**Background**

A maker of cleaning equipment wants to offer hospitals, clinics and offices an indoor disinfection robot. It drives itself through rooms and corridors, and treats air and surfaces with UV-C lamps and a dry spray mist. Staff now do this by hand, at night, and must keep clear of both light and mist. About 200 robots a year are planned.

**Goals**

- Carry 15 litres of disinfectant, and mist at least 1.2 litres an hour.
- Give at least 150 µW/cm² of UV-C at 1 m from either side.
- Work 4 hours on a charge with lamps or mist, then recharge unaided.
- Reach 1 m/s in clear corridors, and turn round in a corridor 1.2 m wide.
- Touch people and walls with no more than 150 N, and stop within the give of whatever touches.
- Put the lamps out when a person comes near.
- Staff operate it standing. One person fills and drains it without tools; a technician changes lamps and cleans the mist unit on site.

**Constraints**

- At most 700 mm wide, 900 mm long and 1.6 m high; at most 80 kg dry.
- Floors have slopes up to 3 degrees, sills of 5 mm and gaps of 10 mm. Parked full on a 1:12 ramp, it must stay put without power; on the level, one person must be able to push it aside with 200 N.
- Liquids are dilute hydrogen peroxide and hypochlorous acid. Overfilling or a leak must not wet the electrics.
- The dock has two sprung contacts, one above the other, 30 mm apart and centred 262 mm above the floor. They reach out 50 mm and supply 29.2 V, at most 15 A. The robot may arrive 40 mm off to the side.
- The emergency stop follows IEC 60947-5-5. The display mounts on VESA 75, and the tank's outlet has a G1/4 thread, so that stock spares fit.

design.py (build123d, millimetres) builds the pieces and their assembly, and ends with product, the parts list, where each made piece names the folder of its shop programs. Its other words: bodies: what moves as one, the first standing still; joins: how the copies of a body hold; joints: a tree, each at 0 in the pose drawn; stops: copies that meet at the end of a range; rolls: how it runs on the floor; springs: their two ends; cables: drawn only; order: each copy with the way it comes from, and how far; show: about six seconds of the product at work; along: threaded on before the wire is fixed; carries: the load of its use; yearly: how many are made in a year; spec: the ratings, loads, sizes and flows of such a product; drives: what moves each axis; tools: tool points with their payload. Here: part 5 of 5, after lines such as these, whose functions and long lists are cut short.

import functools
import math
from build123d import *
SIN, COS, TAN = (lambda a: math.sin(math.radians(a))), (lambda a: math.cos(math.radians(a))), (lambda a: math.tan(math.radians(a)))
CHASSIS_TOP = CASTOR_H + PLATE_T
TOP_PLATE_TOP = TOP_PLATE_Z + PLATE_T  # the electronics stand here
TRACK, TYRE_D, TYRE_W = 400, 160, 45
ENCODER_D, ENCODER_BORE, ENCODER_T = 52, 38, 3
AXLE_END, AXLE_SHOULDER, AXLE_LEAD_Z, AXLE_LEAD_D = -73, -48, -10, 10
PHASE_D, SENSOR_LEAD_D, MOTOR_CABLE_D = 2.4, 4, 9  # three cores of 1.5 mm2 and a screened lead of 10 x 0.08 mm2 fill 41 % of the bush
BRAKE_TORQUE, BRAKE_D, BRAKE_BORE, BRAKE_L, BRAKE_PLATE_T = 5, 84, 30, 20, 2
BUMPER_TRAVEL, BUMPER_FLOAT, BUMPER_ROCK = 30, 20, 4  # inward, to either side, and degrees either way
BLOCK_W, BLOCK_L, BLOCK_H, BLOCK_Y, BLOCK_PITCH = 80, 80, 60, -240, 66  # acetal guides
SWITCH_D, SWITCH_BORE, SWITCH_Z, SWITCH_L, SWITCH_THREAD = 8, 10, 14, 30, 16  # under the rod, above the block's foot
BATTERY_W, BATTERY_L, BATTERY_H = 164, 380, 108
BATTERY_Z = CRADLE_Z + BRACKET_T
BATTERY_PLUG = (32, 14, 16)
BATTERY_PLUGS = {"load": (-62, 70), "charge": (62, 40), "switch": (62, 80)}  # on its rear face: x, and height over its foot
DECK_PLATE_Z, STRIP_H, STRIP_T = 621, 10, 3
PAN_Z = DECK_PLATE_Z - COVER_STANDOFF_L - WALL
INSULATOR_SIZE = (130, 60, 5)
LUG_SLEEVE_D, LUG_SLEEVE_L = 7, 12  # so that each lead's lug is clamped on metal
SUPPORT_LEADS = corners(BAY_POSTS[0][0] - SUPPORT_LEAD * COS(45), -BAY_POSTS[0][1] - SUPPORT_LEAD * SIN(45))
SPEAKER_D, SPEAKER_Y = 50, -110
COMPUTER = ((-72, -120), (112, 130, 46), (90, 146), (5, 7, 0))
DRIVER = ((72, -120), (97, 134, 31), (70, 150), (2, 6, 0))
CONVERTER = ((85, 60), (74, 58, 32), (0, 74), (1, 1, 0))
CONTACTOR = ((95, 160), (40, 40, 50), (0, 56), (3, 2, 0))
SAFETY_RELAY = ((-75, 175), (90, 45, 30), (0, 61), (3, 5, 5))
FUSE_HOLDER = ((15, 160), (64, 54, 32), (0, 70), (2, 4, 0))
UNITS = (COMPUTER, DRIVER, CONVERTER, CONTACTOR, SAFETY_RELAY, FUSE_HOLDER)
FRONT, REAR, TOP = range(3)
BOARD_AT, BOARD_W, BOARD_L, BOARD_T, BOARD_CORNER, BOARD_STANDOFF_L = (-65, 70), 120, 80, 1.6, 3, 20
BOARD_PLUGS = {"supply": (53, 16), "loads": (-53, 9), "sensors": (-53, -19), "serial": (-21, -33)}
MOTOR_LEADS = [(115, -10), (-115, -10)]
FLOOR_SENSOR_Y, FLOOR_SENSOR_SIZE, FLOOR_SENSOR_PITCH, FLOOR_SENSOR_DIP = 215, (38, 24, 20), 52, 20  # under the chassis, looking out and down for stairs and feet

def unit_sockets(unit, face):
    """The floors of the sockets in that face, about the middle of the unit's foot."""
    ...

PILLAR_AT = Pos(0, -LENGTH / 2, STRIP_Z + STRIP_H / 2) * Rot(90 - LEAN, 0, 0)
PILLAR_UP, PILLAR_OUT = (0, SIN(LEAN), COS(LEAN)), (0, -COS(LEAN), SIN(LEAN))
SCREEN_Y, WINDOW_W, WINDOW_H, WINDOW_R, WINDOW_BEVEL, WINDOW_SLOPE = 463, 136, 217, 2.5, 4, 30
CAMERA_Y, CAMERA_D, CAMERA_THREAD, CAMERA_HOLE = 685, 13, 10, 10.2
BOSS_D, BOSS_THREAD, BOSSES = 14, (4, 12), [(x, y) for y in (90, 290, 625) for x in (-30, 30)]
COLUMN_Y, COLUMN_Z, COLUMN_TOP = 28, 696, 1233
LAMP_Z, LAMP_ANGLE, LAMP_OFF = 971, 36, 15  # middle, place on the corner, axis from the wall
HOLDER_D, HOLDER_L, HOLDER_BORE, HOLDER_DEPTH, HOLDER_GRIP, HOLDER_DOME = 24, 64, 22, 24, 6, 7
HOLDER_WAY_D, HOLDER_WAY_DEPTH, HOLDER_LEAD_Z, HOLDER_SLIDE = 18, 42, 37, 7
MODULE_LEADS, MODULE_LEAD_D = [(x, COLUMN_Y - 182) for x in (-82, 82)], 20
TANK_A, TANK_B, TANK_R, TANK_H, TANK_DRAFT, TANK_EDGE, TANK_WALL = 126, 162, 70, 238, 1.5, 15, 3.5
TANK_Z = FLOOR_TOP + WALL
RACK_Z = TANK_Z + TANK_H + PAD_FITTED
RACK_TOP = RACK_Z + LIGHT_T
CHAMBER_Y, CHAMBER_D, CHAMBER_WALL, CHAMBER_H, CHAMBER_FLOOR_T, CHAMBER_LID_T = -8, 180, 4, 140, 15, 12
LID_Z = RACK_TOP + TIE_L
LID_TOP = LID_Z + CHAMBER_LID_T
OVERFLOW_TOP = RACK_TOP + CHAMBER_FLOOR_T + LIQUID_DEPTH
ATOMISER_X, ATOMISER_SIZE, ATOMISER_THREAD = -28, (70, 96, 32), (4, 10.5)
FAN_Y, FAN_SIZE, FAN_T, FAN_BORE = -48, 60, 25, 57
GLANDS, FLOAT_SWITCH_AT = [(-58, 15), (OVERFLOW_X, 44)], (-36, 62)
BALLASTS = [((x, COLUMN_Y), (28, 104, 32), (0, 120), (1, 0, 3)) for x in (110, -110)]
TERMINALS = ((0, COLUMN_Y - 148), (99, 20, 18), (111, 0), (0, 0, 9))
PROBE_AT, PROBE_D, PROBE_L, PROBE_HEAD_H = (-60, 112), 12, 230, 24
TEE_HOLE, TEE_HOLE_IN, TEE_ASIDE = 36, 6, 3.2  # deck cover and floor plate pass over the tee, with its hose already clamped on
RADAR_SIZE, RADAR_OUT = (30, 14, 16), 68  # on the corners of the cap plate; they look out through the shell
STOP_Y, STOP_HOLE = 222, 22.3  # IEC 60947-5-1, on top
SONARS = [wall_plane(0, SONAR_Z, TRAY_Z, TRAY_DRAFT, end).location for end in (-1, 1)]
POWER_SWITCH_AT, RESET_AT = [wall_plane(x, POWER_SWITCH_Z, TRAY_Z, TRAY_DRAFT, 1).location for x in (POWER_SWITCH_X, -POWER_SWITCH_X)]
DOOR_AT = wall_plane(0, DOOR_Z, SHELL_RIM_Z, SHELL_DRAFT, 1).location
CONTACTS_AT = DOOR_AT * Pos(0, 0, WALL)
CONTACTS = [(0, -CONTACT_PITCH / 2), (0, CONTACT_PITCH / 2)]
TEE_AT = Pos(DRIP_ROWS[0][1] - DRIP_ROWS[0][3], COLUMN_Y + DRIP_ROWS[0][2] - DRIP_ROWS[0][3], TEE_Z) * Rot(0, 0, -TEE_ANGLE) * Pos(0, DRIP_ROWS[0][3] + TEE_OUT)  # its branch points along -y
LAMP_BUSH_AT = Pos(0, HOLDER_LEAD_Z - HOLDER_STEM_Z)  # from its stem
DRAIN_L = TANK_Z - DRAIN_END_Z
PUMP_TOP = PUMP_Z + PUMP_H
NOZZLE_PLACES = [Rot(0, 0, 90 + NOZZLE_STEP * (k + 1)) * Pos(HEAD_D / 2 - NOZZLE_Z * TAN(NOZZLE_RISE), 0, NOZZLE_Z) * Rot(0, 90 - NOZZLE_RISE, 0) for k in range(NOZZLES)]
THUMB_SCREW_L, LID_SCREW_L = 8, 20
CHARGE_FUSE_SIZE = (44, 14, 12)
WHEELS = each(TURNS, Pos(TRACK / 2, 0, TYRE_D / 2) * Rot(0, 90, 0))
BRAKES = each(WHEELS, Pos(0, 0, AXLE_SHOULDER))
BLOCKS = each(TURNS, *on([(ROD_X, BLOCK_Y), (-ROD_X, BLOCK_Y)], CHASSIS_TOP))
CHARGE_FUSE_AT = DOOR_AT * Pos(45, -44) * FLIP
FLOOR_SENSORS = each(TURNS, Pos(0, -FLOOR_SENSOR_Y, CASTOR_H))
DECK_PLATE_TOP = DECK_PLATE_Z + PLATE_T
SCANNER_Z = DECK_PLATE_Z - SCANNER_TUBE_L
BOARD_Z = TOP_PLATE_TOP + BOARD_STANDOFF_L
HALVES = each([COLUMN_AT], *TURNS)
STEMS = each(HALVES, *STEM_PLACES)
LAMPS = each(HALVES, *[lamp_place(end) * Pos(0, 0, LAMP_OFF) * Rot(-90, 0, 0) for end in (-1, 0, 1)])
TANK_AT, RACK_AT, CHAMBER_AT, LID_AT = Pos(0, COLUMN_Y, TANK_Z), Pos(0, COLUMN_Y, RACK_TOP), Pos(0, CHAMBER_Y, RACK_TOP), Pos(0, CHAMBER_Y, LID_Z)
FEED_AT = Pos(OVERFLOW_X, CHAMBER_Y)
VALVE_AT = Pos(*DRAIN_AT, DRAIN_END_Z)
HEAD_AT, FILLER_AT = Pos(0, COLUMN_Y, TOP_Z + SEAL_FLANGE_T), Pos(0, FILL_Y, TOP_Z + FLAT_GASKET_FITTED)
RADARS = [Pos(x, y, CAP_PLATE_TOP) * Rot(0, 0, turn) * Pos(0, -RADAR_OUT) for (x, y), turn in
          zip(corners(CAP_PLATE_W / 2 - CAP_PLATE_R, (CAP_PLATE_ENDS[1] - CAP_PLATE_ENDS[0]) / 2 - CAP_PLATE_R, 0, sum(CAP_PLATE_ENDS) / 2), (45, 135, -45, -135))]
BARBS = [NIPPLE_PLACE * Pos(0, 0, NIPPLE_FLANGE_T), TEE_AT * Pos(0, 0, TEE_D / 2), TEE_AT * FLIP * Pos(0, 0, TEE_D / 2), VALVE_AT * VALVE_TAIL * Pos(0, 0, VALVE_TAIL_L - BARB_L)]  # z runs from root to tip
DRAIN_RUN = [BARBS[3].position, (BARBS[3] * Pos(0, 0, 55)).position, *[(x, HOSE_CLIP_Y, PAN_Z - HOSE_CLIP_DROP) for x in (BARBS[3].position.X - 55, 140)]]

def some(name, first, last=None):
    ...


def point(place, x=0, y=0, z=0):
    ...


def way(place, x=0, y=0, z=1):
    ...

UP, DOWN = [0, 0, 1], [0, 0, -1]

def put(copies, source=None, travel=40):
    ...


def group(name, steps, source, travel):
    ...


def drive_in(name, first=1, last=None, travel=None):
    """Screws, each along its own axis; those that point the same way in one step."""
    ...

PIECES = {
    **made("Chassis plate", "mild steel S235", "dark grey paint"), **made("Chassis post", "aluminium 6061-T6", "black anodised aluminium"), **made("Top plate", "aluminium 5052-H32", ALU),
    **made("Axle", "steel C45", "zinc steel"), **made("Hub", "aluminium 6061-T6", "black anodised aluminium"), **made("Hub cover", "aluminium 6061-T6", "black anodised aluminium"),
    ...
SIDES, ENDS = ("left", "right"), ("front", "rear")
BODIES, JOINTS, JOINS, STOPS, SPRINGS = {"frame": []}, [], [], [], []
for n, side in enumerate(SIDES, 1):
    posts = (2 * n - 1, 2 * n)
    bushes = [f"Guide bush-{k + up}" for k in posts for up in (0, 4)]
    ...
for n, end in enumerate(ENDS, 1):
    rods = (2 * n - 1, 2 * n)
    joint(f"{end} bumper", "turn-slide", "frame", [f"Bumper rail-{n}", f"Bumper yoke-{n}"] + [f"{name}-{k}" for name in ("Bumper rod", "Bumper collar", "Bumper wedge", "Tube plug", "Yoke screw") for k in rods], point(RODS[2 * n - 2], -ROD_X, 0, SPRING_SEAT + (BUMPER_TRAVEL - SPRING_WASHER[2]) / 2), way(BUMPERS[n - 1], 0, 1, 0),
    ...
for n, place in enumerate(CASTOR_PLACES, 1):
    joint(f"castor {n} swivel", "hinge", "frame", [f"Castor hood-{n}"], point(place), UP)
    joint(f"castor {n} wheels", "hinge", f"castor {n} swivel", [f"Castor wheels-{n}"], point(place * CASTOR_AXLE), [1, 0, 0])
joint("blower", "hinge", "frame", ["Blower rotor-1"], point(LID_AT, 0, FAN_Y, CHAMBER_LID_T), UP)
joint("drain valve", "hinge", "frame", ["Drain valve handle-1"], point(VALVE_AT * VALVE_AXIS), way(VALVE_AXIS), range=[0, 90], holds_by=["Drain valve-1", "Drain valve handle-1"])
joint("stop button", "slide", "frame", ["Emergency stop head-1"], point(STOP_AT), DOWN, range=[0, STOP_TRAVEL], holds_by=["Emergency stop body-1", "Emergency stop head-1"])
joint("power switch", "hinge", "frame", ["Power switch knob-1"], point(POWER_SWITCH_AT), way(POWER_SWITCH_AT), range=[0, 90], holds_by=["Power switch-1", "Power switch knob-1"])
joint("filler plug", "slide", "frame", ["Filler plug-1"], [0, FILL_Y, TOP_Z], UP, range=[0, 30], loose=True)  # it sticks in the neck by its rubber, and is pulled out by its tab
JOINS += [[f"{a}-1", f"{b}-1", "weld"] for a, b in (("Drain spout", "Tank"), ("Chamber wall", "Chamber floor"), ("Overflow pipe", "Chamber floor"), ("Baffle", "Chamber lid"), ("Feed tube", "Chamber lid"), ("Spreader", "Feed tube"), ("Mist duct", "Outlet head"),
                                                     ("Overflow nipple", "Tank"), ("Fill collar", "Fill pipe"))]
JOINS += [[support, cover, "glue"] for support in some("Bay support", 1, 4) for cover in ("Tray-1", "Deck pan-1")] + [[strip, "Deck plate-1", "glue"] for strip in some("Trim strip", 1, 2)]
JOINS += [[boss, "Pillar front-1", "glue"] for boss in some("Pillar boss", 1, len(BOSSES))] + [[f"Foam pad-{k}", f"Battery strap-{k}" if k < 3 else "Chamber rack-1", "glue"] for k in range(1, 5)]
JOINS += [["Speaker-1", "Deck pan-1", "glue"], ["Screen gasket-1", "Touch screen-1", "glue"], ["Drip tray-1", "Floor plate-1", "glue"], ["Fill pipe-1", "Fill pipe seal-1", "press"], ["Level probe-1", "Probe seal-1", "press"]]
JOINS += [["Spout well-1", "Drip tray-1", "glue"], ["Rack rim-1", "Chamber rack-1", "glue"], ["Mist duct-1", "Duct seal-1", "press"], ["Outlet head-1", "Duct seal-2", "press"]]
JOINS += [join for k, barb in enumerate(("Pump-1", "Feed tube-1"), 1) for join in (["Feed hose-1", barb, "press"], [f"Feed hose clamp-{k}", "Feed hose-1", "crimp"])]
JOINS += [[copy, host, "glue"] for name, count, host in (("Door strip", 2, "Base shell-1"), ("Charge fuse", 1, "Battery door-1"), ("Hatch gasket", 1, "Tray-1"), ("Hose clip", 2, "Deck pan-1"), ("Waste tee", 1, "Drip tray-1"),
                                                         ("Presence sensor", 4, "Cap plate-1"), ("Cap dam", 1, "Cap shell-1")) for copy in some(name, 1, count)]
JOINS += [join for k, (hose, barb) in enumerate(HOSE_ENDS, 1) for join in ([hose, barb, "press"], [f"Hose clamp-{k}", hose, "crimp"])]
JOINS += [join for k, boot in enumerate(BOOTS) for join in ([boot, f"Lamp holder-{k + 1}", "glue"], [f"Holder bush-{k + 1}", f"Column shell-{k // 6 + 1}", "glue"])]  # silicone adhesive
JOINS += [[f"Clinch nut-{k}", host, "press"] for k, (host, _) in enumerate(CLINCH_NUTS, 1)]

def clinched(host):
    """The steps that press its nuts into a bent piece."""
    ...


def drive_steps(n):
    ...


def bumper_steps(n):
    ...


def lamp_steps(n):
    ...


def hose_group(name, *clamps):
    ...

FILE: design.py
PILLAR_IN = [-v for v in PILLAR_OUT]
# The guide posts' screws are tightened after the carrier has been run up and down on them, which sets each pair parallel.
# The waste hose is drawn through its bay support while the deck is open; its tee is pushed on and clamped there, in the open. Deck cover and
# mist unit come down over the tee, which is held aside, and its branch is then bonded into the drip tray.
# Each lamp's lead is threaded through holder and bush with its crimped pins bare; the plug's housing is pushed on inside the shell.
# Each cable is laid before the cover that hides it, and so is a draw cord for the waste hose; a castor is swivelled aside for each of its nuts;
# the rack lies on its pads until its screws go in
ORDER = [
    put("Chassis plate-1"),
    *drive_steps(1), *drive_steps(2), put(some("Buffer", 1, 2), [1, 0, 0], 14), put(some("Buffer", 3, 4), [-1, 0, 0], 14),
    *[step for k in range(1, 5) for step in group(f"guide post {k}", [put(f"Guide post-{k}"), put(f"Buffer-{k + 4}", DOWN, 90)], UP, 80)], *drive_in("Guide post screw", 1, 4), put(some("Wheel spring", 1, 4), UP, 140),
    *bumper_steps(1), *bumper_steps(2), put(some("Lock nut", 21, 28), UP, 8), *drive_in("Bumper guide screw"),
    put(some("Chassis post", 1, 4), UP), *drive_in("Chassis post screw", 1, 4), put(some("Cover standoff", 1, 8), UP), *drive_in("Base shell screw", 1, 8),
    *[put([f"Castor mount-{n}", f"Castor hood-{n}", f"Castor wheels-{n}"], DOWN, 30) for n in range(1, 5)], put(some("Lock nut", 1, 16), DOWN, 8), *drive_in("Castor screw"),
    put(some("Floor sensor", 1, 2), DOWN), *drive_in("Floor sensor screw"), put(some("Cradle post", 1, 4), UP), *drive_in("Cradle screw", 1, 4),
    *group("cradle", [*clinched("Battery cradle-1"), *group("strap 1", [put("Battery strap-1"), put("Foam pad-1", DOWN)], UP, 20), *drive_in("Strap screw")], UP, 130), *drive_in("Cradle screw", 5),
    *group("base shell", [put("Base shell-1"), put(some("Door strip", 1, 2), way(DOOR_AT, z=-1), 10)], UP, 160), *drive_in("Base shell screw", 9),
    *group("top plate", [put("Top plate-1"), put(some("Grommet", 1, 2), UP, 10), put(some("Bay post", 1, 4), UP), *drive_in("Bay post screw", 1, 4), put(some("Board standoff", 1, 4), UP), *drive_in("Board screw", 1, 4),
                         put(some("Cover standoff", 13, 24), UP), *drive_in("Hatch post screw")], UP, 40),
    *drive_in("Chassis post screw", 5), *drive_in("Guide post screw", 5),
    put([f"{name}-1" for name in ("Computer", "Motor driver", "Converter", "Contactor", "Safety relay", "Main fuse", "Power board")], UP), *drive_in("Unit screw"), *drive_in("Board screw", 5),
    *group("tray", [put("Tray-1"), *[step for k, place in enumerate(SONARS, 1) for step in (put(f"Ultrasonic sensor-{k}", way(place), 25), put(f"Sensor nut-{k}", way(place, z=-1), 22))],
                    put(["Power switch-1", "Power switch knob-1"], way(POWER_SWITCH_AT), 35), put("Reset button-1", way(RESET_AT), 35), put(some("Power switch nut", 1, 2), way(POWER_SWITCH_AT, z=-1), 32)], UP, 300),
    put("Hatch gasket-1", UP, 230), put("Hatch-1", UP, 230), *drive_in("Hatch screw"), put(some("Bay support", 1, 4), UP, 260),
    *group("deck pan", [put("Deck pan-1"), put(some("Cover standoff", 9, 12) + ["Speaker-1"], UP), *drive_in("Pan screw", 1, 4), put(some("Hose clip", 1, 2), DOWN)], UP, 80),
    *group("deck plate", [put("Deck plate-1"), put("Grommet-3", UP, 10), put(some("Side beam", 1, 2), UP), put(some("Cross beam", 1, 2), DOWN), *drive_in("Beam screw"), put(some("Lock nut", 17, 20), DOWN, 25),
                          put(some("Module spacer", 1, 4), UP), *drive_in("Spacer screw", 1, 4),
                          put("Scanner flange-1", DOWN), *drive_in("Flange screw"), put("Scanner tube-1", DOWN), *drive_in("Tube screw", 1, 3)], UP, 180),
    *drive_in("Bay post screw", 5), *drive_in("Pan screw", 5), put("Trim strip-1", [0, -1, 0], 360), put("Trim strip-2", [0, 1, 0], 360),
    {"group": "scanner", "steps": [put(["Laser scanner-1", "Scanner window-1"]), put("Scanner flange-2", UP), *drive_in("Scanner screw")]}, {"put": ["@scanner"], "path": [[0, 0, -25], [400, 0, 0]]}, *drive_in("Tube screw", 4),
    {"put": ["Waste hose-1"], "in_place": "threaded"}, put("Hose clamp-3", UP, 15), put("Waste tee-1", UP, 20), put("Deck cover-1", UP, 100),
    {"group": "mist unit", "steps": [
        put("Floor plate-1"), put(some("Module grommet", 1, 2), UP, 10), *group("drip tray", [put("Drip tray-1"), put("Spout well-1", DOWN, 10)], UP, 40),
        *group("tank", [put("Tank-1"), put("Drain spout-1", DOWN, 10), put("Spout O-ring-1", DOWN, DRAIN_L), put(["Overflow nipple-1", "Overflow seal-1", "Fill pipe seal-1", "Probe seal-1"], UP, 15)], UP, 165),
        *group("rack", [*clinched("Chamber rack-1"), put("Rack rim-1", UP), put(some("Tie post", 1, 4) + some("Lamp ballast", 1, 2) + ["Module connector-1"], UP), *drive_in("Tie post screw"), *drive_in("Ballast screw"),
                        put(some("Foam pad", 3, 4), DOWN)], UP, 40), put("Level probe-1", UP, PROBE_L + 10),
        *group("chamber", [put("Chamber floor-1"), put("Overflow pipe-1", UP, 50), put("Chamber wall-1", UP, 80), put("Atomiser-1", UP, 160), *drive_in("Atomiser screw")], UP, 210),
        put("Chamber gasket-1", UP, 20),
        *group("chamber lid", [put("Chamber lid-1"), put("Baffle-1", DOWN, 20), *group("feed", [put("Feed tube-1"), put("Spreader-1", UP, 90)], DOWN, 20), put("Duct seal-1", UP, 15), put("Float switch-1", DOWN, 20),
                               *group("pump", [put("Feed hose-1"), put("Feed hose clamp-1", DOWN, 15), put("Feed hose clamp-2", UP, 15), put("Pump-1", DOWN, 20)], DOWN, 20),
                               put(some("Cable gland", 1, 2), UP, 12), put(["Blower frame-1", "Blower rotor-1"], UP, 20), *drive_in("Blower screw")], UP, 420),
        put(some("Chamber lid screw", 1, 4), UP, LID_SCREW_L + 2), *group("fill pipe", [put("Fill pipe-1"), put("Fill collar-1", DOWN)], UP, 220)]},
    {**put("@mist unit", UP, 180), "aside": {copy: way(TEE_AT, 0, TEE_ASIDE, 0) for copy in ("Waste tee-1", "Waste hose-1", "Hose clamp-3")}},
    *[step for n, end in ((1, -1), (2, 1)) for step in ({"group": f"stay {n}", "steps": clinched(f"Stay-{n}")}, {"put": [f"@stay {n}"], "path": [[0, 30 * end, 10], [400, 0, 0]]})],
    *drive_in("Spacer screw", 5, travel=660), put(["Drain valve-1", "Drain valve handle-1"], DOWN, 15),
    hose_group("Overflow hose", 1, 2), put("@overflow hose", UP, 20), hose_group("Drain hose", 4), put("@drain hose", way(BARBS[3]), 220),
    *[step for half in (1, 2) for step in group(f"column shell {half}", [*clinched(f"Column shell-{half}"), *[s for n in range(3 * half - 2, 3 * half + 1) for s in lamp_steps(n)]], way(HALVES[half - 1], 1, 0, 0), 200)],
    *drive_in("Column screw"), *drive_in("Rack screw"),
    *group("pillar", [
        *clinched("Spine-1"), put("Pillar back-1", PILLAR_IN, 60),
        *group("screen", [put("Touch screen-1"), put(some("Screen standoff", 1, 4), PILLAR_IN, 12), put("Screen gasket-1", PILLAR_OUT, 10)], PILLAR_OUT, 60), *drive_in("Screen screw"),
        *group("pillar front", [put("Pillar front-1"), put(some("Pillar boss", 1, len(BOSSES)), PILLAR_IN), put("Camera-1", PILLAR_OUT, 25), put("Camera nut-1", PILLAR_IN, 22)], PILLAR_OUT, 70),
        *drive_in("Pillar screw")], PILLAR_UP, 70), {"put": some("Spine screw", 1, 2), "path": [[0, 0, -60], [0, -100, 0]]},
    *group("column lid", [put("Column lid-1"), put(some("Cap post", 1, 4), UP), *drive_in("Cap post screw", 1, 4)], UP, 110), *drive_in("Column lid screw"),
    put("Neck ring-1", UP, 100), put("Cap dish-1", PILLAR_UP, 100), *drive_in("Dish screw"),
    *group("cap plate", [put("Cap plate-1"), put(some("Cap shell standoff", 1, 4) + some("Stop standoff", 1, 2) + some("Presence sensor", 1, 4), UP), *drive_in("Cap shell screw")], UP, 40), *drive_in("Cap post screw", 5), *drive_in("Spine screw", 3),
    put("Cap shell-1", UP, 50), put("Cap dam-1", UP), put(some("Cap lid standoff", 1, 4), UP, 12),
    *group("cap lid", [put("Cap lid-1"), put(["Flange gasket-1", "Duct seal-2"], UP), put("Filler neck-1", UP, 50), *drive_in("Outlet screw"), put("Filler O-ring-1", DOWN, 12),
                       put(["Emergency stop body-1", "Emergency stop head-1"], UP, 20), put("Emergency stop nut-1", DOWN, 15), put("Emergency stop contacts-1", DOWN, 15)], UP, 60),
    *drive_in("Cap lid screw"), put("Filler plug-1", UP, 20), *group("outlet", [put("Outlet head-1"), put("Mist duct-1", DOWN, 15)], UP, 260),
    put("Battery-1", [0, 1, 0], 600),
    {"group": "strap 2", "steps": [put("Battery strap-2"), put("Foam pad-2", DOWN)]}, {"put": ["@strap 2"], "path": [[0, 60, 0], [0, 0, -1], [0, 160, 0]]}, {"put": some("Thumb screw", 1, 2), "path": [[0, 0, 12], [0, 160, 0]]},
    *group("battery door", [put("Battery door-1"), put("Charge insulator-1", way(DOOR_AT), 20), put(some("Charge contact", 1, 2), way(DOOR_AT), 20), *drive_in("Contact screw"),
                            put(some("Lug sleeve", 1, 2) + ["Charge fuse-1"], way(DOOR_AT, z=-1), 12), *drive_in("Lug screw")], way(DOOR_AT), 40), *drive_in("Door screw"),
]


def cable(d, colour, *corner_points, bodies=()):
    """A cable along straight runs, bent at each corner on a little more than three diameters; bodies carry its first corners."""
    run = [Vector(p) for p in corner_points]
    ways = [(q - p).normalized() for p, q in zip(run, run[1:])]
    carriers = [*bodies, *["frame"] * len(run)]
    through = [(carriers[0], run[0], ways[0])]
    for body, corner, into, out in zip(carriers[1:], run[1:], ways, ways[1:]):
        reach = 3.2 * d * TAN(into.get_angle(out) / 2)
        through += [(body, corner - into * reach, into), (body, corner + out * reach, out)]
    through.append((carriers[len(run) - 1], run[-1], ways[-1]))
    return {"d": d, "finish": f"{colour} rubber", "through": [[body, [round(v, 2) for v in place], [round(v, 4) for v in heading]] for body, place, heading in through]}


def leave(unit, face, k, length):
    """Two corners: in socket k of that face, and so far in front of it."""
    start = Vector(*unit[0], TOP_PLATE_TOP if unit in UNITS else RACK_TOP) + Vector(unit_sockets(unit, face)[k])
    return start, start + Vector([(0, -1, 0), (0, 1, 0), UP][face]) * length


def enter(unit, face, k, length):
    return leave(unit, face, k, length)[::-1]


def on_board(plug, dx, dy):
    """Two corners: beside the board, and in that plug."""
    end = Vector(*BOARD_AT, BOARD_Z + BOARD_T + 5) + Vector(BOARD_PLUGS[plug])
    return end + Vector(dx, dy), end


def up_support(k, dx, dy):
    """Two corners: under and over a bay support's cable way."""
    return [(SUPPORT_LEADS[k][0] + dx, SUPPORT_LEADS[k][1] + dy, z) for z in (TOP_PLATE_TOP + 22, DECK_PLATE_Z - 11)]


def in_pillar(*places):
    return [point(PILLAR_AT, *place) for place in places]


def motor_cables(n, *to_driver):
    """The jacket ends in the axle's bore; three phases and the sensor lead go on through the cross hole. The bow through the chassis' middle window is the slack."""
    wheel, side, sprung, jacket_end = WHEELS[n], 1 - 2 * n, [f"{SIDES[n]} suspension"] * 4, AXLE_LEAD_Z - 18
    cores = [cable(d, colour, point(wheel, dz, dy, jacket_end), point(wheel, dz, dy, AXLE_LEAD_Z + dz), point(wheel, -reach, dy, AXLE_LEAD_Z + dz), bodies=sprung)
             for d, colour, dy, dz, reach in ((PHASE_D, "blue", -2.4, -0.7, 31), (PHASE_D, "green", 0, -1.6, 31), (PHASE_D, "yellow", 2.4, -0.7, 31), (SENSOR_LEAD_D, "grey", 0, 1.7, ENCODER_D / 2 - 5))]
    return [*cores, cable(MOTOR_CABLE_D, "black", point(wheel, z=jacket_end), point(wheel, z=AXLE_END - 70), (side * 57, 45, 160), (side * 117, 45, 185), (*MOTOR_LEADS[n], 290), *to_driver, bodies=sprung[:2])]


def brake_cable(n, *to_driver):
    """Out of the side of its coil, round the carrier, and up beside the motor's cable."""
    side, (x, y), z = 1 - 2 * n, MOTOR_LEADS[n], TYRE_D / 2
    coil = BRAKES[n].position.X + side * 6
    return cable(4, "black", (coil, BRAKE_D / 2, z), (coil, 62, z), (side * 60, 62, z), (side * 60, 66, 165), (side * 118, 66, 185), (x, y + 8, 295), *to_driver, bodies=[f"{SIDES[n]} suspension"] * 3)


def bumper_cable(k, rise, *to_relay):
    """Out of its guide, and up beside it to the height rise."""
    inward, front = (BLOCK_W / 2 + 6) * (1 if k % 2 else -1), -BLOCK_L / 2 - 12
    return cable(3, "black", *[point(BLOCKS[k], *p) for p in ((0, BLOCK_L / 2 - 1 - SWITCH_L, SWITCH_Z), (0, front, SWITCH_Z), (inward, front, SWITCH_Z), (inward, front, rise - CHASSIS_TOP))], *to_relay)


def floor_cable(k, *to_computer):
    """Up through the chassis' middle window."""
    return cable(3, "black", *[point(FLOOR_SENSORS[k], 0, y, z) for y, z in ((FLOOR_SENSOR_SIZE[1] / 2, -12), (45, -12), (45, 20))], *to_computer)


def radar_lead(k, side, length):
    """Two corners: in one of the two sockets behind a presence sensor, and so far behind it."""
    return [point(RADARS[k], 7 * side, RADAR_SIZE[1] / 2 + y, RADAR_SIZE[2] / 2) for y in (0, length)]


def lamp_cable(n):
    """Four cores of 0.25 mm2, from the ballast through the upper holder's bush to the socket."""
    bush = STEMS[2 * n] * LAMP_BUSH_AT
    return cable(4, "white", *leave(BALLASTS[n // 3], TOP, n if n < 3 else 5 - n, 45), *[point(bush, *p) for p in ((0, -120, -10), (0, 0, -19), (0, 0, LAMP_OFF), (0, HOLDER_DEPTH - HOLDER_LEAD_Z, LAMP_OFF))])


def module_cable(d, k, socket, *from_board):
    """Up through the deck cover and between tank and column wall."""
    (x, y), side = MODULE_LEADS[k], 2 * k - 1
    return cable(d, "black", *from_board, (x, y, DECK_PLATE_TOP + 16), (x, y, TANK_Z + 30), (side * 88, -136, RACK_Z - 20), (side * 86, -126, RACK_Z + 76), *enter(TERMINALS, TOP, socket, 60))


def from_battery(plug, dx, length):
    """Two corners: in that plug of the battery, and so far behind it."""
    x, z = BATTERY_PLUGS[plug]
    return [(x + dx, BATTERY_L / 2 + BATTERY_PLUG[1] + y, BATTERY_Z + z) for y in (0, length)]


def to_contact(k, length):
    return [point(CONTACTS_AT, *CONTACTS[k], INSULATOR_SIZE[2] - LUG_SLEEVE_L - 2.2 - z) for z in (length, 0)]


def from_charge_fuse(side, length):
    return [point(CHARGE_FUSE_AT, 15 * side, 0, CHARGE_FUSE_SIZE[2] + z) for z in (0, length)]


OVER_LID = LID_TOP + 55
# Service loops: the battery door swings right open, and the cap's lid lifts 150, while their leads are still connected
DOOR_LOOPS = ([(-35, 250, 262), (-35, 295, 295)], [(-70, 234, 246), (-70, 302, 246)])  # plus and minus, between battery and door
STOP_LOOP = [(38, 120, 1288), (115, 120, 1288), (115, 170, 1288), (5, 170, 1292)]  # in the dish, under the cap plate

# Rails. 25.6 V, 45 A at most: battery, 10 mm2 leads, 50 A main fuse. The power switch only works the battery's enable line.
# From the fuse block on, each supply cable has both cores and a fuse of its own: safety relay 3 A (0.5 mm2) and converter 7.5 A (0.75 mm2);
# through one pole of the contactor each, motor driver 30 A (4 mm2; phase currents of 9 A rated and 23 A peak) and power board 15 A (2.5 mm2).
# 12 V, 10 A: converter, computer; the computer feeds scanner, screen, speaker, ultrasonic sensors, and at 5 V camera and floor sensors, in their data cables.
# Wheel motors, Hall sensors, thermistors and encoders: motor driver, one hybrid cable each through the axle (phases 1.5 mm2; the driver is set to 9 A, and 23 A for 3 s).
# Wheel brakes: the driver's two brake outputs, one lead each (0.5 A). The motors stop the robot; the brakes close at rest, and whenever the driver loses its supply.
# The screen's push mode releases them; a robot without power is pushed against them with 140 N.
# Ballasts (4.6 A, 6.3 A fuse), atomiser (4.6 A, 6.3 A fuse), pump and blower (0.5 A fuse): one MOSFET each on the power board, where these fuses are too,
# by the 8-core module cable and the module connector; the cores to ballasts and atomiser are 0.75 mm2 all the way.
# Lamps and mist run only while the computer's orders keep coming. The ballasts' plus core also loops, behind its fuse, through the safety relay's 8 A contact, which opens
# when a presence sensor sees a person. The board reads the lamps' MOSFET back; if that sticks, the computer has the relay open too.
# Float switch and level probe: inputs of the power board, by the 5-core module cable.
# The safety relay's semiconductor outputs: contactor coil, the driver's forward enable, its reverse enable, and one spare. With both enables off the driver brakes.
# Stop button (two channels): both enables go off at once, and 0.6 s later the contactor drops, which closes the brakes and cuts drives, lamps
# and mist until the button is released and the reset button is pressed.
# Bumper switches: both enables go off for 0.6 s. Then only the one that leads away comes back (reverse for the front bumper, forward for the rear),
# for as long as that bumper is pressed; the computer reads which it was, and backs off.
# Charge contacts: 20 A fuse, leads of 2.5 mm2, and the battery's charge plug, which its protection board keeps dead until it sees the dock's 29.2 V.
# Lugs, plugs, and the ties that hold cables and waste hose to posts and plates, are not drawn
CABLES = [
    cable(8, "red", *from_battery("load", -9, 62), *enter(FUSE_HOLDER, REAR, 0, 92)),
    cable(8, "black", *from_battery("load", 9, 62), *enter(FUSE_HOLDER, REAR, 1, 92)),
    cable(4, "grey", *from_battery("switch", 0, 45), point(POWER_SWITCH_AT, z=-80), point(POWER_SWITCH_AT, z=-32)),
    cable(9, "red", *leave(FUSE_HOLDER, REAR, 2, 35), *enter(CONTACTOR, REAR, 1, 42)),
    cable(7, "red", *leave(FUSE_HOLDER, REAR, 3, 25), *enter(CONTACTOR, REAR, 0, 32)),
    cable(9, "red", *leave(CONTACTOR, FRONT, 2, 115), *enter(DRIVER, REAR, 3, 30)),
    cable(7, "red", *leave(CONTACTOR, FRONT, 1, 34), *on_board("supply", 28, 0)),
    cable(5, "red", *leave(FUSE_HOLDER, FRONT, 1, 22), *enter(CONVERTER, REAR, 0, 26)),
    cable(4, "red", *leave(FUSE_HOLDER, FRONT, 0, 17), *enter(SAFETY_RELAY, FRONT, 2, 36)),
    cable(5, "yellow", *leave(CONVERTER, FRONT, 0, 25), *enter(COMPUTER, REAR, 5, 69)),
    cable(6, "red", *[p + Vector(0, 8) for p in on_board("loads", -26, 0)[::-1]], (-136, 135, 384), *enter(SAFETY_RELAY, TOP, 0, 25)),
    cable(4, "grey", *leave(SAFETY_RELAY, TOP, 1, 27), (-56, 10, 386), *enter(COMPUTER, REAR, 4, 30)),
    *[cable(3, colour, *leave(SAFETY_RELAY, TOP, 2 + k, 27), (x, 60, 386), (x, -213 - 6 * k, 386), *enter(DRIVER, FRONT, k, 30 + 6 * k)) for k, (colour, x) in enumerate((("yellow", 0), ("orange", 6)))],
    cable(4, "grey", *leave(SAFETY_RELAY, TOP, 4, 21), (-20, 122, 380), *enter(CONTACTOR, FRONT, 0, 22)),
    cable(3, "blue", point(RESET_AT, z=-18), point(RESET_AT, z=-60), *enter(SAFETY_RELAY, REAR, 2, 40)),
    cable(4, "grey", *leave(COMPUTER, REAR, 6, 24), *enter(DRIVER, REAR, 0, 22)),
    cable(4, "grey", *leave(COMPUTER, REAR, 3, 55), *on_board("serial", 0, -18)),
    cable(4, "black", point(SONARS[0], z=-22), point(SONARS[0], z=-90), *enter(COMPUTER, FRONT, 4, 30)),
    cable(4, "black", point(SONARS[1], z=-22), point(SONARS[1], z=-45), (-160, 280, 376), (-160, 0, 376), *enter(COMPUTER, REAR, 0, 22)),
    cable(4, "red", *from_battery("charge", 9, 45), *DOOR_LOOPS[0], *from_charge_fuse(1, 42)[::-1]), cable(4, "red", *from_charge_fuse(-1, 20), *to_contact(0, 28)),
    cable(4, "black", *from_battery("charge", -9, 30), *DOOR_LOOPS[1], *to_contact(1, 40)),
    *motor_cables(0, *enter(DRIVER, REAR, 5, 47)), *motor_cables(1, (*MOTOR_LEADS[1], 353), *enter(DRIVER, REAR, 1, 47)),
    brake_cable(0, (115, -2, 382), (96, -28, 382), *enter(DRIVER, REAR, 4, 22)), brake_cable(1, (-115, -2, 343), (20, -2, 343), *enter(DRIVER, REAR, 2, 55)),
    floor_cable(0, (-105, -60, 145), (-121, -16, 200), (-121, -16, 368), *enter(COMPUTER, REAR, 1, 16)),
    floor_cable(1, (-60, -19, 145), (-112, -19, 160), (-112, -19, 368), *enter(COMPUTER, REAR, 2, 16)),
    bumper_cable(0, 205, (-128, -284, 205), (-128, -284, 340), (-158, -230, 343), (-158, 114, 342), *enter(SAFETY_RELAY, FRONT, 1, 40)),
    bumper_cable(1, 342, (-138, -224, 342), (-138, 130, 342), *enter(SAFETY_RELAY, FRONT, 0, 24)),
    bumper_cable(2, 352, *enter(SAFETY_RELAY, REAR, 0, 35)),
    bumper_cable(3, 340, (-93, 275, 340), *enter(SAFETY_RELAY, REAR, 1, 45)),
    cable(5, "yellow", *leave(SAFETY_RELAY, REAR, 3, 58), (0, 248, 338), (139, 244, 338), (139, -226, 349), *up_support(0, 2.5, 2.5), (133, -243, 610), (95, -243, 636), (57, -243, 636),
          *in_pillar((57, 12, -22), (57, 668, -22)), (57, -180, 1288), (38, -130, 1288), *STOP_LOOP, (5, STOP_Y - 19, 1292)),
    cable(4, "yellow", *leave(SAFETY_RELAY, REAR, 4, 46), (10, 238, 338), (132, 236, 338), (132, -230, 345), *up_support(0, -2.5, -2.5), (135, -252, 610), (95, -252, 636), (64, -252, 636),
          *in_pillar((64, 12, -20), (64, 668, -20)), (64, -150, 1288), (80, -130, 1308), *radar_lead(0, -1, 35)[::-1]),
    *[cable(4, "yellow", *radar_lead(a, 1, 16), *radar_lead(b, -1, 16)[::-1]) for a, b in ((0, 1), (3, 2))],
    cable(4, "yellow", *radar_lead(1, 1, 66), *radar_lead(3, -1, 66)[::-1]),
    cable(5, "black", *leave(COMPUTER, FRONT, 0, 45), *up_support(2, -3.2, 3.2), (-135, -238, 610), (-95, -238, 636), (-56, -238, 636), *in_pillar((-56, 12, -19), (-56, 310, -19), (-20, 370, -19), (-20, SCREEN_Y - 55, -19))),
    cable(3, "black", *leave(COMPUTER, FRONT, 3, 15), (-60, -228, 368), (-56, -281, 368), (-76, -288, 358), *up_support(2, 3.2, -3.2), (-135, -255, 610), (-95, -255, 636), (-63, -255, 636),
          *in_pillar((-63, 12, -20), (-63, CAMERA_Y + 3, -20), (-63, CAMERA_Y + 5, -42), (0, CAMERA_Y + 3, -42), (0, CAMERA_Y, -22))),
    cable(6, "blue", *leave(COMPUTER, FRONT, 1, 75), *up_support(2, 3.2, 3.2), (-125, -246, 600), (0, -205, 655), (0, 0, 655), (0, 0, SCANNER_Z)),

    cable(3, "black", *leave(COMPUTER, FRONT, 2, 135), (-180, -306, 362), *up_support(2, -3.2, -3.2), (-230, -240, 606), (-85, SPEAKER_Y, PAN_Z + 16), (-14, SPEAKER_Y, PAN_Z + 16)),
    module_cable(8, 0, 1, *on_board("loads", -55, 0)[::-1], (-172, 235, 355), *up_support(3, 3, -1), (-135, 285, 610), (-90, 280, 641), (-90, 170, 641), (-125, 100, 641), (-125, -95, 641)),
    module_cable(5, 1, 7, *on_board("sensors", -95, 0)[::-1], *up_support(3, -4.2, 1), (-200, 255, 610), (-135, 255, 610), (-104, 250, 631), (-104, 175, 631), (-140, 100, 631), (-140, -100, 631), (82, -100, 631)),
    *[cable(5, "black", *leave(TERMINALS, TOP, socket, 26), (side * 110, -110, RACK_TOP + 32), *enter(BALLASTS[k], FRONT, 0, 30)) for k, side, socket in ((0, 1, 8), (1, -1, 0))],
    *[lamp_cable(n) for n in range(len(LAMPS))],
    cable(5, "black", *leave(TERMINALS, TOP, 2, 100), (GLANDS[0][0], -115, OVER_LID), point(LID_AT, *GLANDS[0], OVER_LID - LID_Z), point(CHAMBER_AT, *GLANDS[0], CHAMBER_FLOOR_T + ATOMISER_SIZE[2])),
    cable(4, "black", *leave(TERMINALS, TOP, 6, 100), (GLANDS[1][0], -115, OVER_LID), point(LID_AT, *GLANDS[1], OVER_LID - LID_Z), point(FEED_AT, 0, GLANDS[1][1], OVERFLOW_TOP + 7), point(FEED_AT, 0, 13, OVERFLOW_TOP + 7), point(FEED_AT, 0, 13, PUMP_TOP)),
    cable(3, "black", *leave(TERMINALS, TOP, 4, LID_TOP - RACK_TOP - 8), point(LID_AT, 0, FAN_Y - FAN_SIZE / 2, CHAMBER_LID_T + 6)),
    cable(3, "black", *leave(TERMINALS, TOP, 3, 130), (FLOAT_SWITCH_AT[0], -112, OVER_LID - 12), *[point(LID_AT, *FLOAT_SWITCH_AT, z) for z in (OVER_LID - LID_Z - 12, CHAMBER_LID_T + 2)]),
    cable(4, "black", *leave(TERMINALS, TOP, 5, 51), *[(x, y, RACK_TOP + 65) for x, y in ((-20, -106), (-97, -98), (-97, 85))], *[point(RACK_AT, *PROBE_AT, z) for z in (65, PROBE_HEAD_H)]),
]

product = {
    "name": "Indoor disinfection spray robot with UV-C lamps",
    "yearly": 200,
    "pieces": PIECES,
    "bodies": BODIES,
    "joins": JOINS,
    "joints": JOINTS,
    "stops": STOPS,
    "springs": SPRINGS,
    "rolls": {"along": [0, -1, 0], "wheels": [[f"{side} wheel", f"Tyre-{n}"] for n, side in enumerate(SIDES, 1)] + [[f"castor {n} wheels", f"Castor wheels-{n}"] for n in range(1, 5)]},
    # 1 m/s only while scanner, sonar and floor sensor see 1 m clear. Nearer to anything, and in turns, no point of a bumper passes 0.2 m/s:
    # braking at 2 m/s2, 40 ms after the switch opens, it then stops in 20 of the bumper's 30 mm.
    # Turning on the spot, at 0.43 rad/s, the side arms move sideways at 0.13 m/s, and stop in 14 of their 20 mm.
    "drives": [*[{"joint": f"{side} wheel", "by": [f"Wheel motor stator-{n}", f"Wheel motor rotor-{n}"], "rated": 4.7, "peak": 12, "speed": 750, "brake": True} for n, side in enumerate(SIDES, 1)],
               {"joint": "blower", "by": ["Blower frame-1", "Blower rotor-1"], "rated": 0.002, "peak": 0.004, "speed": 27000}],
    "tools": [{"on": "Tank-1", "at": [0, COLUMN_Y, TANK_Z + TANK_H / 2], "payload_kg": 15}],
    "cables": CABLES,
    "order": ORDER,
    "carries": [{"on": ["Tank-1"], "newtons": 150}],
    "show": [
        {"move": {"roll": 400}, "seconds": 1},
        {"move": {"roll": 500, "left suspension": 5, "right suspension": 5}, "seconds": 0.3, "steady": True},
        {"move": {"roll": 600, "left suspension": 0, "right suspension": 0}, "seconds": 0.3, "steady": True},
        {"light": True, "seconds": 0.5},
        {"move": {"roll": 1400, "blower": 2880}, "seconds": 2, "steady": True},
        {"move": {"roll": 1400 + BUMPER_TRAVEL, "front bumper.slide": BUMPER_TRAVEL}, "seconds": 0.3},
        {"move": {"roll": 1300, "front bumper.slide": 0, **{f"castor {n} swivel": 180 for n in range(1, 5)}}, "seconds": 0.8},
        {"move": {"roll": 1000, "blower": 4320}, "seconds": 1}],
    "spec": {
        "grams": 60000,
        "volts": 24, "watts": 226, "run_hours": 4,
        "mates": [["Spine-1", "VESA 75"], ["Drain spout-1", "G1/4"]],
        "flows": [{"of": "air", "in": point(LID_AT, 22, FAN_Y, CHAMBER_LID_T - 2), "out": point(HEAD_AT * NOZZLE_PLACES[1], z=-3), "bore": 8},
                  {"of": "water", "in": point(VALVE_AT, z=DRAIN_L), "out": point(Pos(DRAIN_RUN[-1]), x=-4), "open": {"drain valve": 90}, "shut": {"drain valve": 0}, "bore": 6}]},
}
